**Hand-over note: camera aircraft for the civil-protection service**

The service watches floods, forest fires and search areas from small stations. It wants an unarmed fixed-wing camera drone with a steerable camera. The tender covers 400 aircraft a year, and any spare wing must fit any aircraft without hand fitting.

**Flying**
- 1.2 hours at cruise on one charge; the stations' chargers are for 14.4 V lithium packs.
- Take-off mass under 4 kg, the limit of EU class C2.
- Launch from the stations' own bungee: 6 m draw, 150 N at full stretch, loop of 4 mm cord.
- No runway. It lands on its underside in grass or stubble; count on 10 g.
- Air up to 40 °C.

**Camera and radio (supplied types)**
- Camera 31 × 32 × 52 mm plus a lens 20 mm across and 21 mm long, 75 g. It must look from 15° above the horizon to straight down, and out to both sides, turning at 100°/s.
- Video transmitter 36 × 36 × 9 mm, 6 W, with a blade antenna 15 × 108 mm.
- Control aerial: two upright arms, 170 mm above and 190 mm below, well away from other electronics.

**Handling**
- No packed piece over 1,400 mm.
- Two people make it ready in 10 minutes with one hex key. The battery is changed without tools.
- It must park on the ground with lens and aerials clear.

**Money and means**
Works cost is to stay under €2,600 with camera and battery, without the ground station. We build small model aircraft. First-year tooling is capped at €60,000, and assembly is hand work by people trained on the job.

---

**What the tender sets**

I size wing and launch at 4 kg, and expect about 3.6 kg. The cases are the bungee's 150 N, a 4 g pull-up, and 10 g at touchdown.

**1. A clear nose, so the propeller pushes**

A propeller in front would stand in the picture, and a turret under the belly would take the landing. The turret therefore goes in the nose and the motor at the tail. The propeller is 318 mm across and would reach 79 mm below the belly line, so its blades fold. The controller brakes the motor before landing.

**2. Wing and launch**

The span is 1,586 mm and the area about 0.43 m². At 4 kg and a lift coefficient of 1.2 it stalls at √(2 × 39.2 / (1.225 × 0.43 × 1.2)) = 11 m/s. The bungee stores ½ × 150 × 6 = 450 J, which gives 4 kg 15 m/s before losses. The hook lies inside the belly, and the motor starts only after the cord has dropped.

A one-piece wing would break the 1,400 mm limit, so the panels part 80 mm from the centre line. A carbon joiner, 9.8 mm outside and 7 mm inside, carries the bending. At 4 g each panel lifts 70 N, 323 mm outboard of the joint: 22.6 N m on 68 mm³, or 330 MPa. I allow about 600 MPa for such tube; a static test must confirm it.

Two full-length joiners would bind whenever their spacing varied, and any wing must fit any aircraft. The rear joiner is therefore a short pin in a slot. It has 0.3 mm of play in height, to set the incidence, and 0.95 mm each way fore and aft. One M3 screw holds each panel, and the plug mates as the panel slides on.

**3. Hollow foam under 4 kg**

Our moulded foam weighs 150 g a litre. Solid wing panels would hold about 7 litres, or 1.05 kg, as much as I allow for all the foam in the aircraft. Wing and fuselage are therefore ribbed shells: 3.5 mm in the wing, 4 mm behind it, 5 mm where the hand grips and 6 mm under the forward belly. A 2 mm foam sheet closes each wing. A 2 mm plywood frame carries the battery and electronics.

**4. A V-tail ahead of the propeller**

Two panels at 43.5° need four foam tools. Stabiliser halves with elevators, plus a fin and rudder, need six. The price is a small tail: 0.045 m² of effective area at 0.49 m gives a volume of only 0.18. Larger panels would add weight far behind the balance point.

At 25 m/s and a hinge coefficient of 0.4, an aileron needs 383 Pa × 0.292 × 0.043² × 0.4 = 0.08 N m. The 15 mm arm on the 18 mm horn brings that to 0.07 N m at the servo, which is rated at 0.15.

The tail servos lie open to rain. Over a flood, a servo that fails wet could bring the aircraft down on people, so all four are of one waterproof kind. Its case must keep to 28.5 × 13 × 27 mm; a larger one would mean altering the pockets in the tail tools.

**5. Energy and balance**

At 3.6 kg, 15 m/s and a glide ratio of 8, drag takes 66 W. With a 55% drive and 20 W of electronics the aircraft draws 140 W. Twelve 21700 cells of 5 Ah, four in series and three in parallel, hold 216 Wh; using 85% gives 1.3 h. Cells of 4.5 Ah would hold 194 Wh and give just under 1.2 h, with no reserve. Two in parallel would fall short of 1 h. Each cell must be good for 14 A, as the motor may draw 40 A from the three. The motor turns the propeller directly: 0.4 N m at 7,500 rpm is 314 W, from about 460 W at launch.

The pack is strapped to a sled. One thumb screw fixes it at any of four places 10 mm apart, and each step moves the balance about 2.6 mm.

**6. The turret: roll, then tilt**

Pan and tilt need an upright axis and a body hanging below it. Roll about the fuselage line and tilt across it keep the turret within the fuselage's outline. The cost is that, looking dead ahead, roll only turns the picture. Roll covers ±180°; tilt covers 20° up to 110° down.

- **Drive.** The axes cross at the ball's centre, and a 20 g brass weight balances the lens and tilt motor, so gimbal motors drive both axes directly. In roll, 0.4 kg at a 40 mm radius is 6.4 × 10⁻⁴ kg m²; 0.06 N m reaches 100°/s in about 0.02 s. Tilt, with 0.035 N m, is quicker.
- **Bearings.** At 10 g the turning mass pulls with 39 N, 63 mm ahead of the roll bearings: 2.5 N m. Two 6705 bearings back to back spread this over about 12 mm, or some 225 N on the front row. I estimate that a row bears 800 N.
- **Vibration and wires.** Silicone dampers carry the bearing plate, and others the motor's cage. A slip ring passes the wires.

**7. Aerials, heat and the ground**

The control aerial stands 630 mm out on the left wing. Its lower arm hangs below the belly, so it folds at a spring foot; the upper arm has the same foot. The transmitter sits under a finned sink in the main hatch, with about 11 mm of fin in the airstream. The hatch is connected by sprung contacts and comes off without a lead.

A keel ends in a heel that touches before the propeller's hub up to about 13° nose-up. A folded blade that stops at the bottom reaches further aft and can touch from about 7°, so a steep landing may cost a blade. That stays open: the heel must go deeper, or the brake must stop the blades level. The stand grips the foam at a moulded rib and lifts the belly 80 mm.

**Making 400 a year inside €60,000**

- **Foam, 12 moulded pieces:** at about €4,000 a tool this takes €48,000. Draft is 1°. Hinge holes are drilled in jigs, so surfaces interchange.
- **Nylon, 30 kinds:** injection tools would cost more than the whole cap. They are sintered from PA12 powder, which allows hollows and undercuts but needs openings to clear the powder.
- **Plywood frame, PET covers and strips, thin aluminium plates:** cut by laser, with tabs that locate the frame.
- **Roll shaft, spacer and tilt pivot:** turned in 6061, as bearings need true seats. The bearing plate is milled.
- **Stand:** printed in PETG.
- **Heat sink, counterweight and pushrods:** cut from bought profile, bar and wire.
- **Bought:** motors, servos, carbon tube, bearings, radios, connectors, propeller and battery pack.

**Assembly and service**

1. Glue the plywood frame and fit its boards.
2. Lay frame, tail hub and hook in one fuselage half, run the leads, and close it. The motor's leads run low and the signal leads high.
3. Glue on nose frame, motor mount and centre ribs.
4. Build wings and tail panels; slide the tails into the hub.
5. Build the turret. Four screws hold it, and its plug mates as it goes on.
6. Fit motor and wings, and try the motor bare. Then unplug the battery and fit the propeller, so that nobody tightens it on a live motor; battery and hatches come last.

Once its pushrod is unclipped, a wing servo comes out with its cover after four screws. Worn belly strips peel off.

**Check against the brief**

| Target | Verdict |
|---|---|
| Under 4 kg | Not shown until weighed: the first estimate is 3.0 kg plus 0.2 kg of stand, but a tally with our heavy foam and the wiring comes nearer 3.6 kg |
| 1.2 h at cruise, 14.4 V | Voltage met; time not shown: 14.4 V × 15 Ah × 0.85 / 140 W = 1.3 h at 3.6 kg, on assumed drag and drive losses. Cruise must measure under 153 W |
| Bungee launch | 4 mm loop fits, with 5.3 mm beside the finger; speed to be tested, and the hook's hold in the foam at 150 N to be worked out |
| 10 g belly landing | Roll bearings hold by estimate; whole aircraft to be tested. The turret is only 8 mm above the belly line, so the controller must turn the lens up, away from stubble |
| Camera view and 100°/s | Range met; motors rated for 120°/s, but roll swings the view by only 120°/s × sin(angle off the nose), so 100°/s is missed within 56° of it. A faster roll drive narrows that cone but can't close it: the service must accept it, or the turret needs a third axis; to be tested in wind |
| Pieces under 1,400 mm | Met: fuselage 1,225 mm with blades folded back, left wing 1,033 mm with joiner |
| 10 minutes, one key | One key met: 2.5 mm, for two wing screws; time to be tested |
| Battery without tools | Met: magnetic hatch, thumb screw, plug |
| Interchangeable wings | Provided for by slot and jigs; to be tested across a batch |
| Supplied radios and aerials | Sizes met; control aerial 230 mm from the nearest servo. Upright arms missed: the outer halves lean 23° and 35°. Fit straight arms and a taller stand, or ask the service |
| 40 °C | To be tested, above all with the transmitter on in still air; its sink has still to be calculated |
| Parking clear | Met for the lens; for the aerials only on a flat floor: it leans back about 9° onto its heel, with less than 10 mm under the lower aerial. The stand's foot must reach behind the balance point; held level, that arm has about 30 mm. The propeller must be turned level first, or a folded blade touches the ground |
| €2,600 and €60,000 | Not costed; sintered nylon, laser-cut plywood and the four-tool tail serve them. Quotes are needed; the foam tools leave €12,000 for jigs |

Weak spots: the heavy foam raises the stall speed and rules out a sure hand throw. The small tail leaves the balance only about 17 mm ahead of the neutral point, 6% of the mean chord, so a glide test comes first. The sled is already drawn at its foremost place; if the margin proves too small, the tail must grow before its tools are cut.

design.py (build123d, millimetres) builds the pieces and their assembly, and ends with product, the parts list, where each made piece names the folder of its shop programs. Its other words: bodies: what moves as one, the first standing still; joins: how the copies of a body hold; joints: a tree, each at 0 in the pose drawn; stops: copies that meet at the end of a range; loops: pins that close a linkage; cables: drawn only; order: each copy with the way it comes from, and how far; show: about six seconds of the product at work; yearly: how many are made in a year; spec: the ratings, loads, sizes and flows of such a product; drives: what moves each axis; tools: tool points with their payload; balances: it walks, flies, swims or balances. Part 1 of 4:

FILE: design.py
"""Fixed-wing camera drone: high wing, V-tail, pusher propeller and a roll-and-tilt nose turret, on its ground stand.

x runs toward the left wing tip, y aft from the leading edge at the root, z up from the stand's sole.
Pieces of the airframe share that origin; side is 1 on the left and -1 on the right.
"""
import math
from functools import cache

from build123d import *


CUT, KEEP = Mode.SUBTRACT, Mode.INTERSECT
X, Y, Z = Vector(1, 0, 0), Vector(0, 1, 0), Vector(0, 0, 1)
SIDES = (1, -1)
GLUE = 0.1  # bond line
PLAY = 0.3  # between printed or moulded pieces that part
DRAFT = math.tan(math.radians(1))
SKIN = 1.6  # wall of printed shells
PLY = 2
FOAM_WALL, BOOM_WALL, WING_WALL = 5, 4, 3.5  # where the hand grips, behind the wing, and in the wing
M2, M25, M3, M4 = 2.4, 2.9, 3.4, 4.5  # clearance holes
PILOT, M2_CORE = 1.8, 1.6  # for tapping screws 2.2, and for a tapped M2
INSERT_D, INSERT_L = 4, 4  # heat-set insert M3
MAIN_MAGNET, REAR_MAGNET = (12, 3), (10, 2)
LEAD = 0.4  # lead-in chamfer of shafts and seats
TIGHT = 0.02  # interference of pressed seats

# Fuselage: y, half width, belly, back, radius above, radius below
NOSE_Y, FOAM_END, TAIL_Y = -168, 700, 726
HALF_WIDTH, BELLY_Z, BACK_Z = 58, 80, 205
HULL = [(NOSE_Y, HALF_WIDTH, BELLY_Z, BACK_Z, 20, 8), (-60, HALF_WIDTH, BELLY_Z, BACK_Z, 18, 8), (20, HALF_WIDTH, BELLY_Z, BACK_Z, 8, 8),
        (120, HALF_WIDTH, BELLY_Z, BACK_Z, 8, 8), (150, HALF_WIDTH, 85, BACK_Z, 8, 8), (270, HALF_WIDTH, 86, 203, 8, 8), (340, 57, 89, 201, 18, 8),
        (450, 55, 96, 199, 20, 8), (577, 52, 107, 196, 20, 8), (TAIL_Y, 46, 129, 190, 16, 8)]
BAY_X, FLOOR_Z, ROOF_Z, BAY_END = 46, 94, 188, 290
BAY = [(NOSE_Y - 1, BAY_X, FLOOR_Z, ROOF_Z, 5, 5), (BAY_END, BAY_X, FLOOR_Z, ROOF_Z, 5, 5), (450, 45, 106, ROOF_Z, 10, 5),
       (577, 43, 116, 189, 12, 5), (FOAM_END + 1, 39, 132, 185, 10, 5)]
SKID_WALL, SKID_END, TAIL_SEAT_Z = 6, 150, 164
WALL_POCKETS = [(-150, -128), (-119, -70), (-58, 16), (22, 92), (100, 184), (190, 270), (278, 356), (362, 440), (446, 520), (526, 594), (603, 688)]  # between the moulded ribs
ROOF_POCKETS = [(HALF_WIDTH, (299, 320), BACK_Z), (HALF_WIDTH, (347, 413), BACK_Z), (34, (446, 590), 191), (HALF_WIDTH, (644, 688), BACK_Z)]  # behind the wing: half width, ends, top
CENTRE_POCKETS = [(12, 56), (84, 109), (168, 190), (209, 256)]  # in the wing's centre section, between the hatch's ledges
HATCH_X, HATCH_Y, HATCH_Z = 33, (-91, 294), 195
NOSE_DOTS, NOSE_DOT = (22, -79), (7, 1)  # two round hollows in the hatch's nose
MOUTH_X, MOUTH_Y = 27, (-79, 270)
LEDGE_GAPS = [(MOUTH_Y[0], 62), (84, 190)]  # for the battery and its plug, and over the power board's sockets and screws
SCARF = 3  # the hatch's nose rides up a ramp of one in two onto its seat
CONTACTS, CONTACT_PIN = (14, 5, 4), (1.5, 1, 3)  # supply and video reach the hatch by sprung pins beside its magnet, so no lead ties it down; pin: size, height as pressed, pitch
REAR_HATCH_X, REAR_HATCH_Y, REAR_HATCH_Z = 28, (325, 435), 194
LEDGE = 18
MAIN_MAGNET_Y, REAR_MAGNET_YS = HATCH_Y[1] - LEDGE / 2, (REAR_HATCH_Y[0] + LEDGE / 2, REAR_HATCH_Y[1] - LEDGE / 2)
KNOB_Y, DIMPLE_Y, DIMPLE_R, DIMPLE_L, DIMPLE_DEPTH = 375, 480, 34, 220, 3.5
SCOOP, SCOOP_WALL = [(570, 20, 211), (630, 20, 206), (FOAM_END - 2, 19, 197)], 1  # y, half width, top
STRIP_X, STRIP_Y, STRIP_T = (12, 46), (-160, 115), 0.5  # belly strips
KEEL, KEEL_W, KEEL_R = [(135, 81.5), (300, 83), (690, 108.5), (699, 122)], 22, 12  # y and z of a shod skid under the boom; a flared landing touches on its heel, which keeps the propeller's hub off the ground
HOOK_X, HOOK_Y, HOOK_TOP, HOOK_FLANGE = 9, WALL_POCKETS[1], FLOOR_Z - 1, 7  # the launch hook's recess lies between two ribs
HOOK_ROOT, HOOK_TIP, HOOK_T = (-102, -92), (-89, -85), 5  # its finger is raked aft

# Wing: x, leading edge, trailing edge, underside, thickness
WING_Z, ROOT_CHORD, ROOT_T, EDGE_T = 199, 305, 31, 3
JOINT_X, RIB_T = 80, 2
RIB_RIM, RIB_WINDOWS = 3.5, [((12, 56), 0), ((60, 80), 10.5), ((84, 109), 8), ((131, 164), 13.5), ((168, 190), 0), ((209, 256), 0)]  # ends, and the sill's height above the rim
WING = [(JOINT_X + RIB_T, 0, ROOT_CHORD, WING_Z, ROOT_T), (250, 1, ROOT_CHORD, WING_Z, 30.5), (400, 9, ROOT_CHORD, WING_Z, 29), (500, 22, ROOT_CHORD, WING_Z, 27.5),
        (580, 42, ROOT_CHORD, WING_Z, 26), (645, 66, ROOT_CHORD, WING_Z, 24), (690, 87, 302, 201, 21.5), (728, 112, 294, 205, 18.5),
        (757, 141, 283, 209, 15), (776, 176, 274, 213, 11), (787, 210, 267, 215, 7.5), (793, 240, 262, 216, 5)]
FOIL = [(0.8, 0.37), (0.6, 0.72), (0.45, 0.92), (0.3, 1), (0.2, 0.95), (0.1, 0.78), (0.035, 0.53), (0.01, 0.36)]  # share of chord, share of thickness
NOSE_HEIGHT = 0.2
AILERON_X, AILERON_Y, AILERON_Z = (328, 620), 262, 204
AILERON_HINGES = (350, 474, 598)
SPARS = [(120, 207, 12, 10, 480), (200, 205, 8, 6, 200)]  # y, z, diameter, bore, length in the panel
MAIN_JOINER, REAR_JOINER, JOINER_LEAD = (9.8, 7, 480), (5.8, 4, 50), 0.6  # diameter, bore, length; ground 0.2 under the spars' bores, and chamfered
REAR_REACH, REAR_FLOAT, REAR_BLOCK = 12, 0.8, (10, 12, 10)  # a rear joiner only sets its wing's incidence: it stands out so far into a slot of the centre rib, and floats fore and aft
LATCH_X, LATCH_Y, LATCH_W, LATCH_T, LATCH_REACH, LATCH_GRIP = 69, 70, 14, 3, 18, 30
LATCH_RAMP = (1.5, 20)  # lead-in on the tongue: height and angle
PLUG_Y, PLUG_Z, PLUG = 150, 208, (12, 22, 9)  # six-pole wing plug
FLAT_FROM, SKIN_T, SKIN_END, SKIN_BACK, SKIN_STEP = 0.05, 2, 750, 246, (279, 274)  # the flat underside is a sheet let into the moulding; inboard of the aileron it reaches further aft
SKIN_ROLL, SKIN_R = 640, 670  # from here the sheet curves up with the tip
WING_RIBS, WING_RIB_T = (85, 116, 196, 276, 355, 423, 490, 557, 642, 695, 748), 4
WING_BLOCKS = {0: (58, 82, 110, 166), 4: (127, 200), 7: (127, 189)}  # by bay: solid for latch and plug, for the servo, and for receiver, dipole and compass
LEAD_Y, LEAD_W = 134, 5  # groove for the wing's leads
DIPOLE, BUSH_D, BUSH_TOP, WHIP_D = (630, 178), 11, 224, 6
WHIPS = {"upper": (166, 80, 8.5, (8, 10)), "lower": (165, 85, 15, (7, 28))}  # the dipole's arms: height, end of the bend, rake there, and cap
WHIP_SET = 115  # the lower arm curves inboard, so far round from aft, and clears the floor when the aircraft rests on its tail
WHIP_INSERT, WHIP_STUD, SLEEVE_L = (5, 8), 7, 38  # each arm screws on by M4, and folds at a coil spring under its sleeve
TAG_RING, TAG_TAIL, TAG_T, TAG_R = (8, 4.3), (3, 8), 0.4, 4  # angled solder tag M4: ring, width and length of its tail, and the tail's distance from the middle
FEED_D, FEED_HOLE = 1.2, 2  # the dipole's coaxial lead
RECEIVER_AT, RECEIVER, RECEIVER_TOP = (590, 160), (24, 14, 5), WING_Z + 15  # and the compass, in the other wing
RF_SOCKET, RF_SOCKET_X, RF_PLUG = (2, 1.25), 8, (3, 2, 4)  # U.FL under the receiver; its plug: size, height, and reach of the crimp
AERIAL, AERIAL_L, AERIAL_LEAN, AERIAL_FOOT_D = (-72, 291), 102, 9, 4

# Tail, in the panel's own frame: along the span, leading edge, trailing edge, thickness
TAIL_ROOT, DIHEDRAL = (49, 471, 192), 43.5
TAIL = [(-20, -12, 222, 17), (100, 61, 241, 14.5), (222, 136, 260, 11), (240, 153, 263, 9.5), (250, 177, 265, 7.5), (258, 210, 266, 5.5), (264, 246, 266, 4)]
TAIL_FOIL = [(0.75, 0.5), (0.5, 0.88), (0.3, 1), (0.15, 0.88), (0.05, 0.58), (0.012, 0.3)]
FLAP_X, FLAP_Y, SWEEP = (0, 190), 168, 13.5
FLAP_HINGES = (25, 105, 175)
FOOT = [(-5, 7), (14, 14), (48, 29), (94, 34), (126, 32), (280, 32)]  # the seam round the foot: along the chord, and how deep the foot is let into the fuselage
FOOT_FLAT, TAIL_LEAD = -20, (107, 9.5)  # inside the fuselage the foot ends flat, and a hole that passes the lead's three-pole JST PH plug leads from there to the servo
TAIL_SPAR_D, TAIL_SPAR_AHEAD, TAIL_SPAR = 6, 22, (-58, 130)

# Control surfaces
HINGE_GAP, END_GAP, BEVEL = 1.7, 2, 28
HINGE_D, HINGE_L = 2.5, 12
SERVO_X, SERVO_T, SERVO_H = (-7, 21.5), 13, 27  # case, about its output
EAR_REACH, EAR_Z, EAR_HOLES = 6, (-7, -5), (-10.5, 25)
ARM_Z, ARM_R = (3, 5), 15
LINK_OFF, LINK_NECK, LINK_THREAD = 3.5, 14, 7  # ball's middle above its seat; end of the shank; rod's grip
ROD_D, ROD_THREAD = 2, 9
HORN_BALL, HORN_T, HORN_FOOT = (3, -18), 2, (6, 20, 10, -1.5)  # ball aft of and under the hinge; foot from, to, width, top
AILERON_SERVO, TAIL_SERVO = (400, 175, WING_Z + 6.8), (68, 121, 0)
SERVO_THROW = 30
TRAY_X, TRAY_Z, TRAY_T, COVER_SCREW_Z, COVER_T = (-15, 29.5), -29, 13.6, -21, 0.8
SERVO_BAY, SERVO_RIM, SERVO_BOSS = (TRAY_Z - 11, 12), 6, 7  # the opening along the span, about the output; its frame's rim and bosses
SERVO_PLUG, SERVO_PLUG_AT = (12, 8, 3.6), (AILERON_SERVO[0] + TRAY_Z - 5.5, 164, WING_Z + 11)

# Turret
TURRET_Z, BALL_Y, TURRET_R, BALL_R = 146, -241, 58, 56.5
COLLAR = [(NOSE_Y, 58.5, 79.5, 205.5, 20, 8), (-180, 58.5, 80, 205, 29, 9), (-199, 58.5, 83, 204.5, 56, 13)]
COLLAR_WALL, COLLAR_MOUTH, COLLAR_SCREW_Y, COLLAR_SCREW_Z, LUG_X = 1.8, 90, -183, (136, 148), (50, 56.6)
YOKE_BACK, HUB_Y = 40, (59, 62.5)  # from the ball's centre, as are the sizes down to the shell screws
SLOT_X, BALL_X, PRONG_T, SLOT_TOP, SLOT_BOTTOM = 35, 34, 3, 9, 30
CHEEK_SCREW, CHEEK_SEAT_X, CHEEK_LEAD_X = (-1, 32), 41, 41
BALL_SEAM, WINDOW, WINDOW_Y, BEZEL_D, BOSS_ANGLE, BOSS_TOP = 13, (24, 1.5), -51, 32, 44, 60
CAMERA, LENS_D, LENS_L, CAMERA_SCREWS = (31, 52, 32), 20, 21, (-10, 10)
TILT_MOTOR_D, TILT_ROTOR_X, TILT_BOLTS = 35, 20, 19
TILT_BEARING, TILT_BEARING_X, TILT_FLOAT = (12, 21, 5), -41.5, 0.4  # 6801; its outer ring floats, as the motor locates the ball
PIVOT_THREAD, PIVOT_RELIEF, PIVOT_BORE, PIVOT_COLLAR, PIVOT_HEAD, PIVOT_PINS = (10, 8), (8.6, 2), 7, (14, 0.5), (17, 2.5), (6, 1.5, 2)  # M10 x 1; pins: radius, size, depth
PIVOT_BOSS_X, PIVOT_BOSS_D, PIVOT_INSERT_D = -24, 18, 12
CAMERA_PLUG, CAMERA_PLUG_Y = (8, 5, 3.6), 28  # passes the pivot's bore; its socket lies under the right cheek
CAMERA_Y, CAMERA_TRIM = 2, 2.5  # it slides so far each way
WEIGHT, WEIGHT_AT = (16, 12), (25, 1)  # balances the lens in tilt, and the tilt motor in roll
CRADLE_T, CRADLE_FRONT, CRADLE_SCREWS = 2.5, -29, (-25, 25)
SHELL_SCREWS = [(-29, 33), (29, -33)]
PLATE_Y, PLATE_T, PLATE_ARM, PLATE_FILLET, PLATE_LIP, BOSS_D, PLATE_BORE = -177, 3, 10, 3.5, 1, 44, 30  # bearing plate
ROLL_BEARING, SHAFT_FLANGE, SHAFT_HOLE = (25, 32, 4), 27.5, 3.2  # two 6705, back to back
RING_NIP, RETAINER_T, RETAINER_BOLTS, RETAINER_HOLE = 0.3, 1.5, 38, (5.5, 7)  # seat and journal are so much short, so that the screws clamp even the narrowest pair of rings; depth of thread and drill
DAMPER_AT, DAMPER, DAMPER_STUD = 35, (8, 8), 6
POST_AT, POST_D, CAGE_T = 22, 8, 2.5
ROLL_MOTOR_D, ROLL_MOTOR_Y, ROLL_BORE, ROLL_BOLTS, ROLL_FOOT_BOLTS = 40, (-164, -146), 12.6, 20, (14, 8)
ROLL_SPINDLE, ROLL_PILOT, ROLL_TAIL, ROLL_DOWEL = 15, 1.5, 4.5, (3, 20)  # the motor's hollow shaft, and how far it stands out in front and behind
SLIP_RING, SLIP_SPINDLE, SLIP_Y = (12.4, 24), (5.5, 5), -149  # the capsule turns with the roll shaft; its spindle stands still
ENCODER, ENCODER_R, ENCODER_HOLES, BOARD_T, TILT_ENCODER_X = (32, 16), 2, 26, 1.6, 40.5
ROLL_MAGNET, ROLL_ENCODER = (24, 4), (-139.7, 14)  # square to the axis, beside the ring's rim, the sensor's plane holds the radial and the tangential field
TURRET_PLUG_AT = (0, NOSE_Y - 2, 194)  # mates as the collar goes on

# Fittings on the skin
SINK_Y, SINK_X, SINK_Z, SINK_BASE, SINK_FLANGE, FINS, FIN_T = (73, 138), 18, (220, 240), 3, 23, 9, 1
VIDEO_Y, STACK = 92, 30.5  # 30.5 mm stack pattern
PEDESTAL, PEDESTAL_T, PEDESTAL_TOP = (-37, 10, 29), 8, 275
PEDESTAL_BORE_Y = (PEDESTAL[1] + PEDESTAL[2]) / 2 + 2
BLADE_W, BLADE_TOP, BLADE_GRIP = 15, 369, 14
HOOD_X, HOOD_Y, HOOD_TOP = 17, (182, 260), (226, 221)
GRIP_DEPTH, GRIP_Z, GRIP_ROOF = 12, 208, 2  # a finger pocket in the hood's back lifts the hatch beside its magnet
PITOT_AT, PITOT_D, PITOT_Y, FAIRING_Y = (-64, 200.5), 4, (-139, -190), (-118, -147)
COVER_BORE, COVER_DEPTH, COVER_LIP, COVER_GROOVE, O_RING = 4.3, 45, (5.6, 1.2), (6.4, 2), 1.5  # O-ring 4 x 1.5, squeezed by a fifth
COVER_D, COVER_L, RING_D, RING_WIRE, STREAMER_L, STREAMER_W = 9.5, 57, 30, 1.6, 168, 13

# Propulsion
MOTOR_Z, MOTOR_D, MOTOR_L, MOTOR_CROSS, SHAFT_D = 160, 35, 42, (19, 25), 5
MOUNT_HOLES, MOUNT_BOSS, THIN_SKIN, METAL_T, OUTLET_Z = (21, 18), (8, 7), 1.2, 2, 136.5
OUTLETS = [(0, OUTLET_Z, 30, 9), (0, 183, 30, 7), (33, MOTOR_Z, 16, 24), (-33, MOTOR_Z, 16, 24)]  # cooling air: x, z, width, height
PROP_Y, PROP_R, PROP_ANGLE, FOLD_R, BLADE_ROOT = 788, 159, 40, 21, 8
PROP_BLADE = [(10, 7.5, 5, 20), (26, 28, 4, 33), (50, 35, 3, 23), (80, 31, 2.4, 17), (108, 21, 1.8, 13), (128, 12, 1.2, 11.5), (PROP_R - FOLD_R, 4, 0.8, 11)]  # from the eye, chord, thickness, pitch angle

# Frame and equipment
FRAME_Y, FRAME_Z, FRAME_X, TAB = (-141, 281), (100, 182), BAY_X - PLY, 16
FRAME_WINDOWS = [(-95, 133, 46, 46), (-22, 131, 68, 42), (42, 132, 32, 28), (6, 167, 60, 14), (142, 165.5, 76, 17), (230, 165.5, 72, 17)]  # y, z, length, height
FORMER_Y, FORMER_WINDOW = -135, (33, 116, 172)
TRAY_Y, TRAY_TABS = (FORMER_Y + PLY, 40), (-115, -64, 18)
DECK_Y, DECK_Z, DECK_TABS = (63, 271), 148, (82, 168, 255)
BATTERY, BATTERY_Y = (60, 98, 78), -130  # three nested rows of four cells 21700, with strips, protection board and wrap
STRAPS, STRAP_W, STRAP_T, LOOP_L = (26, 60), 16, 1, 58  # from the pack's front, as are the sled's sizes
SLED_FLOOR, SLED_WALL, SLED_LIP, SLED_H = (1.2, 2.8), 1.2, 2.4, 16
SLED_FOOT_Y, SLED_FOOT, SLED_POST, SLED_OUT = (6, 15), (6, 18), (108, 9), 55  # a T that hooks under the tray: stem and head; the screw's post: place and size; how far aft the sled lifts out
TRIM, TRIM_SCREW, TRIM_INSERT = (0, 10, 20, 30), (80, 14, 8), (5, 6)  # places of the sled; M4: length, and the size of its head
BRIDGE_Y, BRIDGE_Z = (44, 62), (151, 163)
BATTERY_PLUG, BATTERY_FLANGE, BATTERY_HOLES = (16, 8, 16), (34, 16, 2.5), 25  # XT60, panel type
AUTOPILOT_Y, AUTOPILOT = 84, (38, 38, 8)
POWER, POWER_R, POWER_X, POWER_Y, POWER_HOLES, SPACER = (72, 84), 3, 6, 148, (52, 76), 6  # the board lies off centre, so that its sockets stand under the hatch; its holes are centred
POWER_PADS, POWER_PAD_Y, POWER_PAD_HOLE = (11, 23), 27, 3.75  # plus and minus: battery in front, speed controller behind
POWER_SOCKETS = {"autopilot supply": (-14, -36), "autopilot outputs": (-14, -27), "turret": (-31, -17), "video": (-31, -9.5), "left wing": (-31, 3), "right wing": (-31, 21),
                 "left tail": (-2, 37), "right tail": (-22, 37), "throttle": (-12, 37)}
HUB_FORMER_Y, HUB_GUSSET, ESC, ESC_AT, MOTOR_PLUG = 597, 10, (26, 62, 10), (12, 225), (12, 20.6, 8)  # MR60
RADIO, RADIO_AT, AIRSPEED, AIRSPEED_AT = (34, 22, 8), (-48, 166), (22, 16, 8), (-94, 168)
SATNAV, SATNAV_Y, COMPASS = (22, 22, 7), -112, (14, 14, 4)  # the compass lies out in the right wing, far from magnets and power leads
VIDEO, TURRET_CONTROLLER, INERTIAL, INERTIAL_AT = (36, 36, 9), (30, 24, 6), (10, 12, 3), (-23, -16)
TONGUE, TONGUE_Y, TONGUE_Z = (24, 40), -93, ROOF_Z - 0.3
HATCH_RIB_X = HATCH_X - FOAM_WALL - GLUE - PLY  # two ribs stand on edge in the main hatch, from its tongue to its magnet, and arch over the wing's sleeve
HATCH_RIB_TOP = [(-76, 200), (0, 200), (12, 211), (32, 219), (62, 224.5), (92, 226.5), (137, 224), (183, 217.5), (244, 207.5), (288, 200.5)]
HATCH_RIB_FOOT = [(-76, 193), (-30, 185), (14, 185), (62, 208), (110, 213.5), (130, 213.5), (183, 206), (250, 195.5), (288, 195.5)]

# Stand
STAND_Y, BAR, STAND_H, STAND_FOOT, STAND_CORNER, CRADLE_DEPTH = -64, 10, 168, 120, (73, 62), 18
PINCH = 0.5  # the posts grip the foam at a rib


def box(xs, ys, zs, mode=Mode.ADD):
    """A block between two values on each axis."""
    with Locations([(sum(xs) / 2, sum(ys) / 2, sum(zs) / 2)]):
        Box(*(abs(b - a) for a, b in (xs, ys, zs)), mode=mode)


def rod(at, way, d, length, mode=Mode.ADD):
    """A cylinder that starts at a point."""
    with Locations(Plane(at, z_dir=way)):
        Cylinder(d / 2, length, align=(Align.CENTER, Align.CENTER, Align.MIN), mode=mode)


def prism(plane, corners, span, mode=Mode.ADD, radius=0):
    """A polygon on a plane, drawn out between two distances from it."""
    with BuildSketch(plane.offset(span[0])) as outline:
        with BuildLine():
            Polyline(*corners, close=True)
        make_face()
        if radius:
            fillet(outline.vertices(), radius)
    extrude(outline.sketch, span[1] - span[0], dir=plane.z_dir, mode=mode)


def spin(corners, axis=Axis.Z, mode=Mode.ADD):
    """A polygon of (radius, place along the axis), turned about that axis."""
    with BuildSketch(Plane(axis.position, x_dir=Y if axis.direction == X else X, z_dir=(Y if axis.direction == X else X).cross(axis.direction))) as outline:
        with BuildLine():
            Polyline(*corners, close=True)
        make_face()
    revolve(outline.sketch, axis, mode=mode)


def both(half):
    return -half, half


def about(middle, size):
    return middle - size / 2, middle + size / 2


def square(x, y=None):
    """The four corners at plus and minus x and y."""
    return [(a * x, b * (y or x)) for a, b in ((1, 1), (-1, 1), (-1, -1), (1, -1))]


def bolt_square(circle):
    """Four holes on a bolt circle, at 45 degrees."""
    return square(circle / 2 * math.sqrt(0.5))


def frame(at, z, x=None):
    return Location(Plane(at, z_dir=z, x_dir=x))


def handed(part, side):
    """The left piece as it is, or mirrored for the right."""
    with BuildPart() as piece:
        add(part)
        if side < 0:
            mirror(about=Plane.YZ, mode=Mode.REPLACE)
    return piece.part


def row_at(rows, at):
    """The row at a station, on curves that pass through the given rows and never overshoot them."""
    rates = [[(v - u) / (b[0] - a[0]) for u, v in zip(a, b)] for a, b in zip(rows, rows[1:])]
    slopes = [rates[0], *([2 * p * q / (p + q) if p * q > 0 else 0 for p, q in zip(a, b)] for a, b in zip(rates, rates[1:])), rates[-1]]
    k = max(0, min(sum(r[0] <= at for r in rows) - 1, len(rows) - 2))
    h = rows[k + 1][0] - rows[k][0]
    t = (at - rows[k][0]) / h
    return [(1 + 2 * t) * (1 - t) ** 2 * a + t * (1 - t) ** 2 * h * p + t * t * (3 - 2 * t) * b + t * t * (t - 1) * h * q
            for a, b, p, q in zip(rows[k], rows[k + 1], slopes[k], slopes[k + 1])]


def stations(rows, count, crowd=1):
    """Rows at even steps, or crowded toward the last one."""
    return [row_at(rows, rows[-1][0] - (rows[-1][0] - rows[0][0]) * (1 - k / (count - 1)) ** crowd) for k in range(count)]


def hull_section(y, half, low, high, r_high, r_low, inset=0, draft=DRAFT):
    """A box section with round corners, whose back and belly fall away from the middle by the draft."""
    half, low, high = half - inset, low + inset, high - inset
    r_high, r_low = max(r_high - inset, 2), max(r_low - inset, 2)
    top, bottom = high - draft * (half - r_high), low + draft * (half - r_low)
    edges, sag = [], 1 - math.sqrt(0.5)
    for s in SIDES:
        p = lambda x, z: Vector(s * x, y, z)
        edges += [Edge.make_line(p(0, high), p(half - r_high, top)),
                  Edge.make_three_point_arc(p(half - r_high, top), p(half - sag * r_high, top - sag * r_high), p(half, top - r_high)),
                  Edge.make_line(p(half, top - r_high), p(half, bottom + r_low)),
                  Edge.make_three_point_arc(p(half, bottom + r_low), p(half - sag * r_low, bottom + sag * r_low), p(half - r_low, bottom)),
                  Edge.make_line(p(half - r_low, bottom), p(0, low))]
    return Wire(edges)


def wing_section(x, front, back, low, thick):
    """The wing's flat-bottomed aerofoil."""
    p = lambda u, h: Vector(x, front + u * (back - front), low + h)
    edge = min(EDGE_T, 0.7 * thick)
    upper = [p(u, h * thick + edge * max(u - 0.3, 0) / 0.7 * (1 - h)) for u, h in FOIL]
    points = [p(1, edge), *upper, p(0, NOSE_HEIGHT * thick), p(0.008, 0.085 * thick), p(0.025, 0.022 * thick), p(FLAT_FROM, 0)]
    steps = [-1, *(-math.sqrt(u) for u, _ in FOIL), 0, *(math.sqrt(u) for u in (0.008, 0.025, FLAT_FROM))]
    return Wire([Edge.make_spline(points, parameters=steps), Edge.make_line(points[-1], p(1, 0)), Edge.make_line(p(1, 0), points[0])])


def tail_section(x, front, back, thick):
    """The tail's symmetric aerofoil."""
    half = [(1, EDGE_T), *((u, h * thick + EDGE_T * (u > 0.3) * (1 - h)) for u, h in TAIL_FOIL)]
    rim = [*half, (0, 0), *((u, -h) for u, h in half[::-1])]
    points = [Vector(x, front + u * (back - front), h / 2) for u, h in rim]
    return Wire([Edge.make_spline(points, parameters=[-math.copysign(math.sqrt(u), h) for u, h in rim]), Edge.make_line(points[-1], points[0])])


@cache
def hull():
    """The fuselage's outer body, from the collar to the motor."""
    return Solid.make_loft([hull_section(*r) for r in stations(HULL, 46)])


@cache
def bay():
    """The room inside the fuselage."""
    return Solid.make_loft([hull_section(*r) for r in BAY], ruled=True)


def root_foil(x0, x1):
    """The root aerofoil between two values of x."""
    return Solid.extrude(Face(wing_section(x0, *WING[0][1:])), X * (x1 - x0))


@cache
def back():
    """The fuselage with the wing's centre section."""
    return hull().fuse(root_foil(*both(JOINT_X - RIB_T)))


@cache
def wing_rows():
    return stations(WING, 26, 2)


@cache
def wing_body():
    return Solid.make_loft([wing_section(*r) for r in wing_rows()])


@cache
def tail_body():
    return Solid.make_loft([tail_section(*r) for r in stations(TAIL, 18, 2)])


def tail_place(side):
    return Location((side * TAIL_ROOT[0], *TAIL_ROOT[1:]), (0, -side * DIHEDRAL, 0))


HINGE_WAY = Vector(1, math.tan(math.radians(SWEEP)), 0)  # the ruddervator's hinge line, for each mm of span


def flap_hinge(x, ahead=0):
    """The point of the ruddervator's hinge line at x, in the panel's frame."""
    return Vector(0, FLAP_Y - ahead, 0) + HINGE_WAY * x


# ---------------------------------------------------------------- foam airframe


@cache
def foot_wedge(play=0):
    """The notch in the fuselage's corner that the left tail panel stands in; its apex lies in the panel's middle plane."""
    def section(y, depth, reach=500):
        apex = (tail_place(1) * Location((-depth - play, y - play, 0))).position
        return Wire.make_polygon([apex + step for step in ((0, 0, 0), (reach, 0, -reach * DRAFT), (reach, 0, reach), (0, 0, reach))])
    return Solid.make_loft([section(*r) for r in stations(FOOT, 22)])


@cache
def ahead_of_flap(play=0):
    """The foot ends on a face that runs with the spar, so that the panel slides into its place."""
    with BuildPart() as zone:
        prism(Plane(tail_place(1)), [(-50, -50), (60, -50), *(tuple(flap_hinge(x, 2 * HINGE_GAP - play))[:2] for x in (60, -50))], both(70))
    return zone.part


@cache
def tail_pocket(play=0):
    """The corner of the fuselage that the left tail panel's foot fills."""
    with BuildPart() as pocket:
        add(ahead_of_flap(play))
        add(foot_wedge(play), mode=KEEP)
    return pocket.part


def keel_line():
    with BuildLine(Plane.YZ) as line:
        FilletPolyline(*KEEL, radius=KEEL_R)
    return line.wire()


@cache
def keel():
    """Its back lies within the belly's wall."""
    back = [(0, y, row_at(HULL, y)[2] + BOOM_WALL / 2) for y in range(KEEL[-1][0], KEEL[0][0], -40)]
    line = keel_line()
    with BuildPart() as skid:
        with BuildLine() as outline:
            add(line)
            Polyline((0, *KEEL[-1]), *back, (0, KEEL[0][0], KEEL[0][1] + BOOM_WALL), (0, *KEEL[0]))
        extrude(Face(outline.wire()), KEEL_W / 2, dir=X)
    return skid.part


@cache
def fuselage_blank():
    """The left half as the mould's cavity forms it."""
    with BuildPart() as half:
        add(back())
        add(keel())
        box((0, 10), (NOSE_Y + 8, HATCH_Y[0] - 1), (BACK_Z - 3, BACK_Z + 0.6))  # land over the seam
        box((0, 100), (NOSE_Y - 1, FOAM_END), (0, 300), KEEP)
        box((JOINT_X - LATCH_REACH - 1, JOINT_X), about(LATCH_Y, LATCH_W + 2 * PLAY), (WING_Z - 1, WING_Z + LATCH_T + 8 + GLUE), CUT)
        (y, z, *_), (_, wide, high) = SPARS[1], REAR_BLOCK
        box((JOINT_X - REAR_REACH - 2, JOINT_X), about(y, wide + 2 * GLUE), (WING_Z - 1, z + high / 2 + GLUE), CUT)  # the rear joiner and its block
        add(tail_pocket(GLUE), mode=CUT)
    return half.part


@cache
def wall_pockets():
    """Side walls, belly and the boom's roof are thin between moulded ribs."""
    with BuildPart() as between_ribs:
        for ys in WALL_POCKETS:
            box((-1, HALF_WIDTH), ys, (0, ROOF_Z - 6 if ys[1] < TAIL_ROOT[1] else TAIL_SEAT_Z))
        for half, ys, top in ROOF_POCKETS:
            box((-1, half), ys, (TAIL_SEAT_Z - 1, top))
    def inside(y, half, low, *rest):
        wall = FOAM_WALL if y < BAY_END else BOOM_WALL
        return hull_section(y, half, low + (SKID_WALL if y <= SKID_END else BOOM_WALL) - wall, *rest, inset=wall)
    with BuildPart() as pockets:
        add(Solid.make_loft([inside(*r) for r in HULL], ruled=True))
        add(between_ribs.part, mode=KEEP)
    return pockets.part


@cache
def centre_pockets():
    """The wing's centre section is hollow between the spars and the latch."""
    stub = JOINT_X - RIB_T - BOOM_WALL
    with BuildPart() as roofed:
        add(root_foil(0, stub).moved(Location((0, 0, -BOOM_WALL))))
        box((0, stub), (0, ROOT_CHORD), (WING_Z + BOOM_WALL, 300), KEEP)
        box((0, BAY_X), (0, ROOT_CHORD), (ROOF_Z - 6, WING_Z + BOOM_WALL))
    with BuildPart() as pockets:
        for ys in CENTRE_POCKETS:
            box((0, stub), ys, (0, 300))
        add(roofed.part, mode=KEEP)
    return pockets.part


@cache
def fuselage_hollows(side):
    """What the mould's core forms in a half."""
    with BuildPart() as hollows:
        add(bay())
        add(wall_pockets())
        add(centre_pockets())
        height, ends = row_at(HULL, DIMPLE_Y)[3] + DIMPLE_R - DIMPLE_DEPTH, about(DIMPLE_Y, DIMPLE_L)
        with BuildSketch(Plane.XY.offset(height)) as dimple:  # finger hollow behind the rear hatch
            with BuildLine():
                ThreePointArc((0, ends[0]), (DIMPLE_R, DIMPLE_Y), (0, ends[1]))
                Line((0, ends[1]), (0, ends[0]))
            make_face()
        revolve(dimple.sketch, Axis((0, 0, height), Y))
        nose, end = HATCH_Y[0] - PLAY, HATCH_Y[1] + PLAY
        prism(Plane.YZ, [(nose, 240), (nose, HATCH_Z + SCARF + PLAY / 2), (MOUTH_Y[0], HATCH_Z - SCARF), (MOUTH_Y[0], ROOF_Z + 1.6), (MOUTH_Y[0] - 12, ROOF_Z - 0.8), (MOUTH_Y[0] + 1, ROOF_Z - 0.8),
                         (MOUTH_Y[0] + 1, HATCH_Z), (end, HATCH_Z), (end, 240)], both(HATCH_X + PLAY))
        for half, ys in ((MOUTH_X, MOUTH_Y), *((HATCH_X + PLAY, gap) for gap in LEDGE_GAPS)):
            box(both(half), ys, (ROOF_Z - 10, HATCH_Z + 1))
        box(both(CONTACTS[0] / 2 + GLUE), (MOUTH_Y[1] - 1, MOUTH_Y[1] + CONTACTS[1] + GLUE), (HATCH_Z - CONTACTS[2], HATCH_Z + 1))
        box(both(REAR_HATCH_X + PLAY), (REAR_HATCH_Y[0] - PLAY, REAR_HATCH_Y[1] + PLAY), (REAR_HATCH_Z, 240))
        box(both(REAR_HATCH_X - 6), (REAR_HATCH_Y[0] + LEDGE, REAR_HATCH_Y[1] - LEDGE), (ROOF_Z - 10, REAR_HATCH_Z + 1))
        box(both(SATNAV[0]), about(SATNAV_Y, SATNAV[1] + 2 * PLAY), (ROOF_Z - 5, ROOF_Z + SATNAV[2]))
        box(both(PLUG[1] / 2 + SKIN + GLUE), (NOSE_Y - 1, NOSE_Y + 2 * PLUG[0] + 4), (ROOF_Z - 5, TURRET_PLUG_AT[2] + PLUG[2] / 2 + SKIN + GLUE))  # the turret's socket and its leads
        for y, z, (d, high) in ((MAIN_MAGNET_Y, HATCH_Z, MAIN_MAGNET), *((y, REAR_HATCH_Z, REAR_MAGNET) for y in REAR_MAGNET_YS)):
            rod((0, y, z + 1), -Z, d + 2 * GLUE, high + 1)
        y, z, d, *_ = SPARS[0]
        rod((0, y, z), X, d + 2 * GLUE, JOINT_X)
        box(both(HOOK_X + GLUE), HOOK_Y, (BELLY_Z - 1, FLOOR_Z))  # launch hook
        box((0, JOINT_X), about(PLUG_Y, PLUG[1] + 2 * GLUE), about(PLUG_Z, PLUG[2] + 2 * GLUE))
        box((0, FRAME_X), about(PLUG_Y, PLUG[1] - 4), (ROOF_Z - 8, PLUG_Z))  # the wing's lead drops into the bay
        box(both(SCOOP[0][1] - 6), (SCOOP[0][0] + 36, SCOOP[1][0] + 35), (170, 220))  # cooling air
        if side < 0:
            box((20, 70), (FAIRING_Y[1] + 10, FAIRING_Y[0] - 4), (ROOF_Z - 7, ROOF_Z + 8))  # pitot hoses
            box((20, JOINT_X), about(AERIAL[1], 5), (ROOF_Z - 5, WING_Z - 0.5))  # the rod aerial's lead
    return hollows.part


def fuselage(side):
    with BuildPart() as half:
        add(fuselage_blank())
        add(fuselage_hollows(side), mode=CUT)
        if side < 0:
            rod((-AERIAL[0], AERIAL[1], WING_Z - 1), Z, AERIAL_FOOT_D, 20, CUT)
    return handed(half.part, side)


def make_fuselage_left():
    return fuselage(1)


def make_fuselage_right():
    return fuselage(-1)


@cache
def hatch_skin():
    with BuildPart() as skin:
        add(back())
        box(both(HATCH_X), HATCH_Y, (HATCH_Z, 260), KEEP)
    return skin.part


@cache
def hatch_blank():
    """The main hatch as the mould's cavity forms it."""
    with BuildPart() as hatch:
        add(hatch_skin())
        box(both(TONGUE[0] / 2 + 4), (MOUTH_Y[0] + 4, TONGUE_Y + TONGUE[1]), (TONGUE_Z, HATCH_Z))  # pad for the tongue
        prism(Plane.YZ, [(HOOD_Y[0] - 30, 228), (HOOD_Y[0] - 18, 220), (HOOD_Y[0] + 16, 217), (HOOD_Y[0] + 30, 217), (HOOD_Y[0] + 30, 240), (HOOD_Y[0] - 30, 240)],
              both(HOOD_X - SKIN - 1), CUT)  # inlet ramp
        box(both(HOOD_X - SKIN + GLUE), (HOOD_Y[1] - GRIP_DEPTH - SKIN - GLUE, HOOD_Y[1] + GLUE), (GRIP_Z - GLUE, 240), CUT)  # the finger pocket's floor is glued here
        d, depth = NOSE_DOT
        with Locations([(x, NOSE_DOTS[1], BACK_Z) for x in both(NOSE_DOTS[0])]):
            Cone(d / 2 - depth / 2, d / 2, depth, align=(Align.CENTER, Align.CENTER, Align.MAX), mode=CUT)
    return hatch.part


@cache
def hatch_hollows():
    """What the mould's core forms in the main hatch."""
    inside, under, front, step = HATCH_X - FOAM_WALL, HATCH_Z - 1, TONGUE_Y + TONGUE[1] + FOAM_WALL, HOOD_Y[1] - GRIP_DEPTH - SKIN - FOAM_WALL
    air = (HOOD_Y[0] + 28, step)
    with BuildPart() as hollows:
        prism(Plane.YZ, [(front, under), (front, BACK_Z - FOAM_WALL), (PEDESTAL[1] + 4, BACK_Z - FOAM_WALL), (PEDESTAL[1] + 4, HATCH_Z + 14), (PEDESTAL[2] + 1, HATCH_Z + 14), (PEDESTAL[2] + 1, 217),
                         (SINK_Y[0] - 20, SINK_Z[0] + 2), (SINK_Y[1] + GLUE, SINK_Z[0] + 2), (SINK_Y[1] + GLUE, 211), (air[0] + 1, 211), (air[0] + 1, under)], both(inside))
        box(both(SINK_X + GLUE), (SINK_Y[0] - GLUE, SINK_Y[1] + GLUE), (HATCH_Z, SINK_Z[1]))
        prism(Plane.YZ, [(HATCH_Y[0] - 1, HATCH_Z + SCARF + 0.5), (HATCH_Y[0] + 2 * SCARF + 2, under), (HATCH_Y[0] - 1, under)], both(HATCH_X + 1))
        rod((0, PEDESTAL_BORE_Y, HATCH_Z), Z, 7 + 2 * GLUE, 40)
        y, z, d, *_ = SPARS[0]
        box(both(HATCH_X + 1), about(y, d + 5), (under, z + d / 2 + 1))
        box(both(HATCH_X + 1), about(PLUG_Y, 10), (under, PLUG_Z))  # the wings' leads
        box(both(HOOD_X - 5), air, (under, 230))  # cooling air
        for s in SIDES:  # beside the air's way; the transmitter's lead runs here, over the sleeve
            prism(Plane.YZ, [(SINK_Y[1], under), (SINK_Y[1], 218), (air[0], 212), (step, 204), (step, under)], sorted((s * (HOOD_X - 1), s * inside)))
            slot = [(HATCH_RIB_TOP[0][0], under), *((y, z + GLUE) for y, z in HATCH_RIB_TOP), (HATCH_RIB_TOP[-1][0], under)]
            prism(Plane.YZ, slot, sorted((s * (HATCH_RIB_X - GLUE), s * inside)))
        box(both(inside), (step - 1, MOUTH_Y[1]), (under, HATCH_Z + 7))
        box(both(CONTACTS[0] / 2 + GLUE), (MOUTH_Y[1] - 1, MOUTH_Y[1] + CONTACTS[1] + GLUE), (under, HATCH_Z + CONTACTS[2]))
        rod((0, MAIN_MAGNET_Y, under), Z, MAIN_MAGNET[0] + 2 * GLUE, MAIN_MAGNET[1] + 1)
    return hollows.part


def make_main_hatch():
    with BuildPart() as hatch:
        add(hatch_blank())
        add(hatch_hollows(), mode=CUT)
    return hatch.part


def make_rear_hatch():
    with BuildPart() as hatch:
        add(hull())
        box(both(REAR_HATCH_X), REAR_HATCH_Y, (REAR_HATCH_Z, 260), KEEP)
        for y in REAR_MAGNET_YS:
            rod((0, y, REAR_HATCH_Z), Z, REAR_MAGNET[0] + 2 * GLUE, REAR_MAGNET[1], CUT)
        rod((0, KNOB_Y, REAR_HATCH_Z), Z, 3 + 2 * GLUE, 20, CUT)
    return hatch.part


def surface_zone(origin, way, span, gap):
    """All that lies behind a hinge line between two ribs. With a gap: the surface's room; without: the surface, bevelled to swing."""
    plane = Plane(origin, x_dir=Z.cross(way).normalized(), z_dir=way)
    lean = 20 * math.tan(math.radians(BEVEL))
    nose = [(-HINGE_GAP - 40 * DRAFT, -20), (-HINGE_GAP, 0), (-HINGE_GAP - 40 * DRAFT, 20)] if gap else [(HINGE_GAP + lean, -21), (HINGE_GAP, -1), (HINGE_GAP, 1), (HINGE_GAP + lean, 21)]
    with BuildPart() as zone:
        prism(plane, [*nose, (150, nose[-1][1]), (150, nose[0][1])], (-100, 900))
        box((span[0] - gap, span[1] + gap), (0, 500), about(origin.Z, 100), KEEP)
    return zone.part


def hinge_holes(surface, way):
    """Mouth and direction of each hinge point's hole: way is 1 in the moving surface and -1 in the fixed one."""
    if surface == "aileron":
        return [(Vector(x, AILERON_Y, AILERON_Z), Y * way) for x in AILERON_HINGES]
    return [(flap_hinge(x), Z.cross(HINGE_WAY).normalized() * way) for x in FLAP_HINGES]


def horn_at(surface):
    """Where the horn's plane crosses the hinge line."""
    x = (AILERON_SERVO if surface == "aileron" else TAIL_SERVO)[0] + ARM_Z[1] - HORN_T / 2
    return Vector(x, AILERON_Y, AILERON_Z) if surface == "aileron" else flap_hinge(x)


def horn_seat(surface):
    at, (start, end, width, top) = horn_at(surface), HORN_FOOT
    return Solid.make_box(width + 2 * GLUE, end - start + 2 * GLUE, 10, Plane(at + (-width / 2 - GLUE, start - GLUE, top - 10)))


def skin_corners(inset=0):
    """The plan of the sheet that closes the wing's underside."""
    nose = [row_at(WING, x) for x in (WING[0][0], *(r[0] for r in WING[1:] if r[0] < SKIN_END), SKIN_END)]
    front, (step_x, step_y) = [(x, a + FLAT_FROM * (b - a) + inset * math.hypot(1, row_at(WING, x + 1)[1] - a)) for x, a, b, _, _ in nose], SKIN_STEP
    return [*front[:-1], (SKIN_END - inset, front[-1][1] - inset), (SKIN_END - inset, SKIN_BACK - inset), (step_x - inset, SKIN_BACK - inset), (step_x - inset, step_y - inset), (front[0][0], step_y - inset)]


@cache
def underside(low, high):
    """A layer between two heights above the wing's underside: flat, and then rolled up toward the tip."""
    with BuildPart() as layer:
        box((0, SKIN_ROLL), (0, ROOT_CHORD), (WING_Z + low, WING_Z + high))
        revolve(layer.faces().sort_by(Axis.X)[-1], Axis((SKIN_ROLL, 0, WING_Z + SKIN_R), -Y), 15)
    return layer.part


def servo_rim(width):
    """The corners of the aileron servo's opening, widened all round; x and y lie along the tray's x and z."""
    xs, ys = (TRAY_X[0] - PLAY - width, TRAY_X[1] + PLAY + width), (SERVO_BAY[0] - width, SERVO_BAY[1] + width)
    return [(xs[0], ys[0]), (xs[1], ys[0]), (xs[1], ys[1]), (xs[0], ys[1])]


@cache
def wing_bays():
    """The hollows between the ribs, in whose notches the spars lie."""
    with BuildSketch(Plane.XY.offset(WING_Z - 1)) as plan:
        for k, (a, b) in enumerate(zip(WING_RIBS, WING_RIBS[1:])):
            start, end = a + WING_RIB_T / 2, b - WING_RIB_T / 2
            walls = (0, *WING_BLOCKS.get(k, ()), ROOT_CHORD)
            for ys in zip(walls[::2], walls[1::2]):
                with Locations(((start + end) / 2, sum(ys) / 2)):
                    Rectangle(end - start, ys[1] - ys[0])
        Polygon(*skin_corners(WING_WALL), align=None, mode=KEEP)
    with BuildPart() as bays:
        extrude(plan.sketch, ROOT_T, dir=Z, taper=1.5)
        fillet([e for e in bays.edges() if e.center().Y > SKIN_BACK - 2 * WING_WALL and abs(e.tangent_at().Z) > 0.9], 4)
        add(wing_body().moved(Location((0, 0, -WING_WALL))), mode=KEEP)
    return bays.part


@cache
def wing_pockets(side):
    """What the mould's core forms in the wing's underside."""
    x, y, _ = AILERON_SERVO
    under = WING_Z - 1
    with BuildPart() as rebate:
        prism(Plane.XY, [(x - 2 * (x < JOINT_X + 5), y) for x, y in skin_corners(-PLAY)], (under, WING_Z + ROOT_T))
        add(underside(-2, SKIN_T), mode=KEEP)
    with BuildPart() as pockets:
        add(wing_bays())
        add(rebate.part)
        for spar_y, z, d, _, length in SPARS:
            rod((JOINT_X, spar_y, z), X, d + 2 * GLUE, length + 1)
            box((JOINT_X, JOINT_X + length + 1), about(spar_y, d + 2 * GLUE), (under, z))
        box((JOINT_X, JOINT_X + LATCH_GRIP + GLUE), about(LATCH_Y, LATCH_W + 2 * GLUE), (under, WING_Z + LATCH_T))
        box((JOINT_X, JOINT_X + PLUG[0] + 14), about(PLUG_Y, PLUG[1] + 2 * GLUE), (under, PLUG_Z + PLUG[2] / 2 + GLUE))
        box((JOINT_X + PLUG[0] + 4, JOINT_X + PLUG[0] + 14), (LEAD_Y, PLUG_Y), (under, WING_Z + 8))
        box((JOINT_X + PLUG[0] + 4, RECEIVER_AT[0] - 20), about(LEAD_Y, LEAD_W), (under, WING_Z + 8))
        box((x + TRAY_Z - GLUE, x + SERVO_BAY[1]), (y - TRAY_X[1] - PLAY, y - TRAY_X[0] + PLAY), (under, WING_Z + TRAY_T + PLAY))
        box((x + SERVO_BAY[0], x + TRAY_Z), (LEAD_Y, y - TRAY_X[0] + PLAY), (under, SERVO_PLUG_AT[2] + SERVO_PLUG[2] / 2))
        for u, v in servo_rim(SERVO_RIM / 2):
            rod((x + v, y - u, under), Z, SERVO_RIM - 0.4 + 2 * GLUE, SERVO_BOSS + 1 + GLUE)
        (bush_x, bush_y), front, inner, outer = DIPOLE, LEAD_Y - LEAD_W / 2, WING_RIBS[7] + 5, WING_RIBS[8] - 5  # the receiver's bay stops short of the dipole's bush, but for the feed line
        prism(Plane.XY, [(inner, front), (outer, front), (outer, bush_y - BUSH_D), (bush_x - BUSH_D, bush_y - BUSH_D), (bush_x - BUSH_D, bush_y + 5), (inner, bush_y + 5)], (under, RECEIVER_TOP))
        box((bush_x - BUSH_D, bush_x), about(bush_y, 4), (under, RECEIVER_TOP))
        if side > 0:
            rod((*DIPOLE, under), Z, BUSH_D + 2 * GLUE, 35)
    return pockets.part


@cache
def wing_blank():
    with BuildPart() as panel:
        add(wing_body())
        add(surface_zone(Vector(0, AILERON_Y, AILERON_Z), X, AILERON_X, END_GAP), mode=CUT)
    return panel.part


def wing(side):
    with BuildPart() as panel:
        add(wing_blank())
        add(wing_pockets(side), mode=CUT)
        for at, way in hinge_holes("aileron", -1):
            rod(at, way, HINGE_D + GLUE, HINGE_L + 1, CUT)
    return handed(panel.part, side)


@cache
def surface_blank(surface):
    with BuildPart() as flap:
        add(wing_body() if surface == "aileron" else tail_body())
        add(surface_zone(Vector(0, AILERON_Y, AILERON_Z), X, AILERON_X, 0) if surface == "aileron" else surface_zone(flap_hinge(0), HINGE_WAY, FLAP_X, 0), mode=KEEP)
    return flap.part

def control_surface(surface, side):
    with BuildPart() as flap:
        add(surface_blank(surface))
        add(horn_seat(surface), mode=CUT)
        for at, way in hinge_holes(surface, 1):
            rod(at, way, HINGE_D + GLUE, HINGE_L + 1, CUT)
    return handed(flap.part, side)


TAIL_SPAR_L = round((TAIL_SPAR[1] - TAIL_SPAR[0]) * HINGE_WAY.length)


@cache
def tail_blank():
    """The left panel with its foot, moulded solid between two halves."""
    x, y, _ = TAIL_SERVO
    with BuildPart() as corner:
        add(hull())
        add(ahead_of_flap(), mode=KEEP)
    with BuildPart() as panel:
        add(tail_body())
        add(surface_zone(flap_hinge(0), HINGE_WAY, (-60, FLAP_X[1]), END_GAP), mode=CUT)
        prism(Plane.XY, [tuple(flap_hinge(s, 2 * HINGE_GAP + 0.5))[:2] for s in (-60, -3)] + [(-3, 300), (-60, 300)], both(20), CUT)
        add(corner.part.moved(tail_place(1).inverse()))
        add(foot_wedge().moved(tail_place(1).inverse()), mode=KEEP)
        box((-60, FOOT_FLAT), (0, 300), both(30), CUT)
        box((x - SERVO_H - GLUE, x + 1), (y - SERVO_X[1] - GLUE, y - SERVO_X[0] + GLUE), both(30), CUT)
        box((x + EAR_Z[0] - 0.5, x + EAR_Z[1] + 0.5), (y - SERVO_X[1] - EAR_REACH - 0.5, y - SERVO_X[0] + EAR_REACH + 0.5), both(30), CUT)
        box((x, x + 15), (y - SERVO_X[1] - 4, y + 11), both(30), CUT)  # the arm swings here
    return panel.part


TAIL_LEAD_HOLE = (Vector(FOOT_FLAT, TAIL_LEAD[0], 0), X, TAIL_LEAD[1], TAIL_SERVO[0] - SERVO_H - FOOT_FLAT + 1)


def tail(side):
    with BuildPart() as panel:
        add(tail_blank())
        rod(*TAIL_LEAD_HOLE, CUT)
        rod(flap_hinge(TAIL_SPAR[0], TAIL_SPAR_AHEAD), HINGE_WAY, TAIL_SPAR_D, TAIL_SPAR_L, CUT)
        for at, way in hinge_holes("ruddervator", -1):
            rod(at, way, HINGE_D + GLUE, HINGE_L + 1, CUT)
    return handed(panel.part, side)


def skin_plan(side, corners, zs):
    """The left sheet's outline with the openings of either wing, between two heights."""
    x, y, _ = AILERON_SERVO
    with BuildPart() as plan:
        prism(Plane.XY, corners, zs)
        box((JOINT_X, JOINT_X + LATCH_GRIP + PLAY), about(LATCH_Y, LATCH_W + 2 * PLAY), zs, CUT)
        prism(Plane.XY, [(x + v, y - u) for u, v in servo_rim(SERVO_RIM + PLAY)], zs, CUT, 3)
        box(about(RECEIVER_AT[0], RECEIVER[0] + 12), about(RECEIVER_AT[1], RECEIVER[1] + 6), zs, CUT)
        if side > 0:
            rod((*DIPOLE, zs[0]), Z, BUSH_D + 2 * PLAY, zs[1] - zs[0], CUT)
    return plan.part


def wing_skin(side):
    with BuildPart() as skin:
        add(skin_plan(side, skin_corners(), (WING_Z - 1, WING_Z + ROOT_T)))
        add(underside(0, SKIN_T), mode=KEEP)
    return handed(skin.part, side)


def make_wing_skin_left():
    return wing_skin(1)


def make_wing_skin_right():
    return wing_skin(-1)


def make_wing_left():
    return wing(1)


def make_wing_right():
    return wing(-1)


def make_aileron_left():
    return control_surface("aileron", 1)


def make_aileron_right():
    return control_surface("aileron", -1)


def make_tail_left():
    return tail(1)


def make_tail_right():
    return tail(-1)


def make_ruddervator_left():
    return control_surface("ruddervator", 1)


def make_ruddervator_right():
    return control_surface("ruddervator", -1)


# ---------------------------------------------------------------- turret: pieces of the yoke and the ball lie about the ball's centre


def plug_holder(way, start, top):
    """A sleeve with an end stop for one half of the turret's plug: way is -1 ahead of the mating face and 1 behind it."""
    (_, y, z), (long, wide, high) = TURRET_PLUG_AT, PLUG
    end = y + way * (long + THIN_SKIN)
    box(both(wide / 2 + SKIN), (y + way * start, end), (ROOF_Z - 1, top))
    box(both(wide / 2 + GLUE), (y, y + way * long), about(z, high + 2 * GLUE), CUT)
    box(both(wide / 2 - 2), (y, end), about(z, high - 3), CUT)


def make_collar():
    front = COLLAR[-1][0]
    with BuildPart() as collar:
        add(Solid.make_loft([hull_section(*r) for r in COLLAR]))
        add(Solid.make_loft([hull_section(y, *r, inset=COLLAR_WALL) for y, (_, *r) in zip((NOSE_Y + 0.1, COLLAR[1][0], front + 2), COLLAR)]), mode=CUT)
        for x, z in square(DAMPER_AT):
            rod((x, front + 1, TURRET_Z + z), Y, 9, PLATE_Y - DAMPER[1] - front - 1)
            rod((x, PLATE_Y - DAMPER[1], TURRET_Z + z), -Y, INSERT_D, DAMPER_STUD + 2, CUT)
        rod((0, front - 1, TURRET_Z), Y, COLLAR_MOUTH, 4, CUT)
        plug_holder(-1, 0.5, COLLAR[-1][3] - 0.5)
        for z in COLLAR_SCREW_Z:
            rod((-70, COLLAR_SCREW_Y, z), X, M3, 140, CUT)
    return collar.part


def make_nose_frame():
    """The bulkhead on the foam's front face, whose lugs take the collar's screws."""
    with BuildPart() as bulkhead:
        extrude(Face(hull_section(NOSE_Y, *COLLAR[0][1:4], 25, 9, inset=COLLAR_WALL + 0.5)), 2, dir=-Y)
        extrude(Face(hull_section(NOSE_Y, *BAY[0][1:], inset=GLUE)), 10, dir=Y)
        extrude(Face(hull_section(NOSE_Y - 3, *BAY[0][1:], inset=SKIN)), 14, dir=Y, mode=CUT)
        plug_holder(1, 0, TURRET_PLUG_AT[2] + PLUG[2] / 2 + SKIN)
        for s in SIDES:
            prism(Plane.YZ, [(NOSE_Y - 1, COLLAR_SCREW_Z[0] - 12), (NOSE_Y - 1, COLLAR_SCREW_Z[1] + 8), (COLLAR_SCREW_Y - 5, COLLAR_SCREW_Z[1] + 5), (COLLAR_SCREW_Y - 5, COLLAR_SCREW_Z[0] - 5)],
                  sorted(s * x for x in LUG_X))
        for z in COLLAR_SCREW_Z:
            rod((-70, COLLAR_SCREW_Y, z), X, INSERT_D, 140, CUT)
    return bulkhead.part


def cross_outline(radius, tips, width, root):
    """A disc with an arm to each tip."""
    with BuildSketch() as outline:
        Circle(radius)
        for x, y in tips:
            with Locations((x / 2, y / 2)):
                SlotCenterToCenter(math.hypot(x, y), width, rotation=math.degrees(math.atan2(y, x)))
        fillet([v for v in outline.vertices() if abs(math.hypot(v.X, v.Y) - radius) < 0.01 and min(abs(v.X), abs(v.Y)) > 0.01], root)
    return outline.sketch


ROLL_SEAT, ROLL_JOURNAL = ROLL_BEARING[1] + TIGHT / 2, ROLL_BEARING[0] + 0.006  # 6705: H7 and k5
TILT_SEAT, TILT_JOURNAL = TILT_BEARING[1] + TIGHT / 2, TILT_BEARING[0] + 0.008  # 6801: H7 and m5
BEARING_YS = [PLATE_Y + PLATE_LIP + k * ROLL_BEARING[2] for k in range(3)]  # the faces of the two bearings
BOSS_T = BEARING_YS[-1] - RING_NIP - PLATE_Y
RETAINER_SCREWS = [(RETAINER_BOLTS / 2 * x, RETAINER_BOLTS / 2 * y) for x, y in ((1, 0), (0, 1), (-1, 0), (0, -1))]


def make_bearing_plate():
    """Its z is the roll axis, pointing aft."""
    seat = ROLL_SEAT
    with BuildPart() as plate:
        with BuildSketch() as outline:
            add(cross_outline(BOSS_D / 2, square(DAMPER_AT), PLATE_ARM, PLATE_FILLET))
        extrude(outline.sketch, PLATE_T)
        rod((0, 0, 0), Z, BOSS_D, BOSS_T)
        spin([(0, 0), (PLATE_BORE / 2, 0), (PLATE_BORE / 2, PLATE_LIP), (seat / 2, PLATE_LIP), (seat / 2, BOSS_T - LEAD), (seat / 2 + LEAD, BOSS_T), (0, BOSS_T)], mode=CUT)
        for x, y in square(DAMPER_AT) + square(POST_AT):
            rod((x, y, 0), Z, M3, PLATE_T, CUT)
        for x, y in RETAINER_SCREWS:
            for d, depth in zip((2, M2_CORE), RETAINER_HOLE):
                rod((x, y, BOSS_T), -Z, d, depth, CUT)
    return plate.part


def make_bearing_retainer():
    """Clamps both outer rings against the plate's lip."""
    with BuildPart() as retainer:
        with BuildSketch() as outline:
            Circle(BOSS_D / 2 + 1)
            Circle(PLATE_BORE / 2, mode=CUT)
            with Locations(RETAINER_SCREWS):
                Circle(M2 / 2, mode=CUT)
        extrude(outline.sketch, RETAINER_T)
    return retainer.part


ROLL_SPACER = (SHAFT_FLANGE, ROLL_BEARING[0] + GLUE, ROLL_MOTOR_Y[0] - BEARING_YS[-1])  # diameter, bore, length


def make_roll_spacer():
    """Between the inner rings and the motor's rotor: the yoke's screws clamp the rings through it, which closes the pair's preload."""
    outside, bore, length = ROLL_SPACER
    with BuildPart() as spacer:
        rod((0, 0, 0), Z, outside, length)
        rod((0, 0, 0), Z, bore, length, CUT)
    return spacer.part


ROLL_SHAFT_L, ROLL_SHOULDER = ROLL_MOTOR_Y[0] - RING_NIP - BALL_Y - HUB_Y[1], BEARING_YS[0] - BALL_Y - HUB_Y[1]
ROLL_RECESS = (ROLL_SPINDLE + TIGHT, ROLL_PILOT + 0.5)  # H7
POST_Y = PLATE_Y + PLATE_T + DAMPER[1]


def make_roll_shaft():
    """A recess centres the motor's rotor on it, and a dowel clocks rotor and yoke."""
    bore, journal, flange, recess = ROLL_BORE / 2, ROLL_JOURNAL / 2, SHAFT_FLANGE / 2, ROLL_RECESS[0] / 2
    floor = ROLL_SHAFT_L - ROLL_RECESS[1]
    with BuildPart() as shaft:
        spin([(bore, 0), (flange - LEAD, 0), (flange, LEAD), (flange, ROLL_SHOULDER), (journal, ROLL_SHOULDER), (journal, ROLL_SHAFT_L - LEAD), (journal - LEAD, ROLL_SHAFT_L),
              (recess + LEAD, ROLL_SHAFT_L), (recess, ROLL_SHAFT_L - LEAD), (recess, floor), (bore, floor)])
        for x, y in bolt_square(ROLL_BOLTS):
            rod((x, y, 0), Z, SHAFT_HOLE, ROLL_SHAFT_L, CUT)
        rod((0, ROLL_BOLTS / 2, 0), Z, ROLL_DOWEL[0] - TIGHT, ROLL_SHAFT_L, CUT)
    return shaft.part
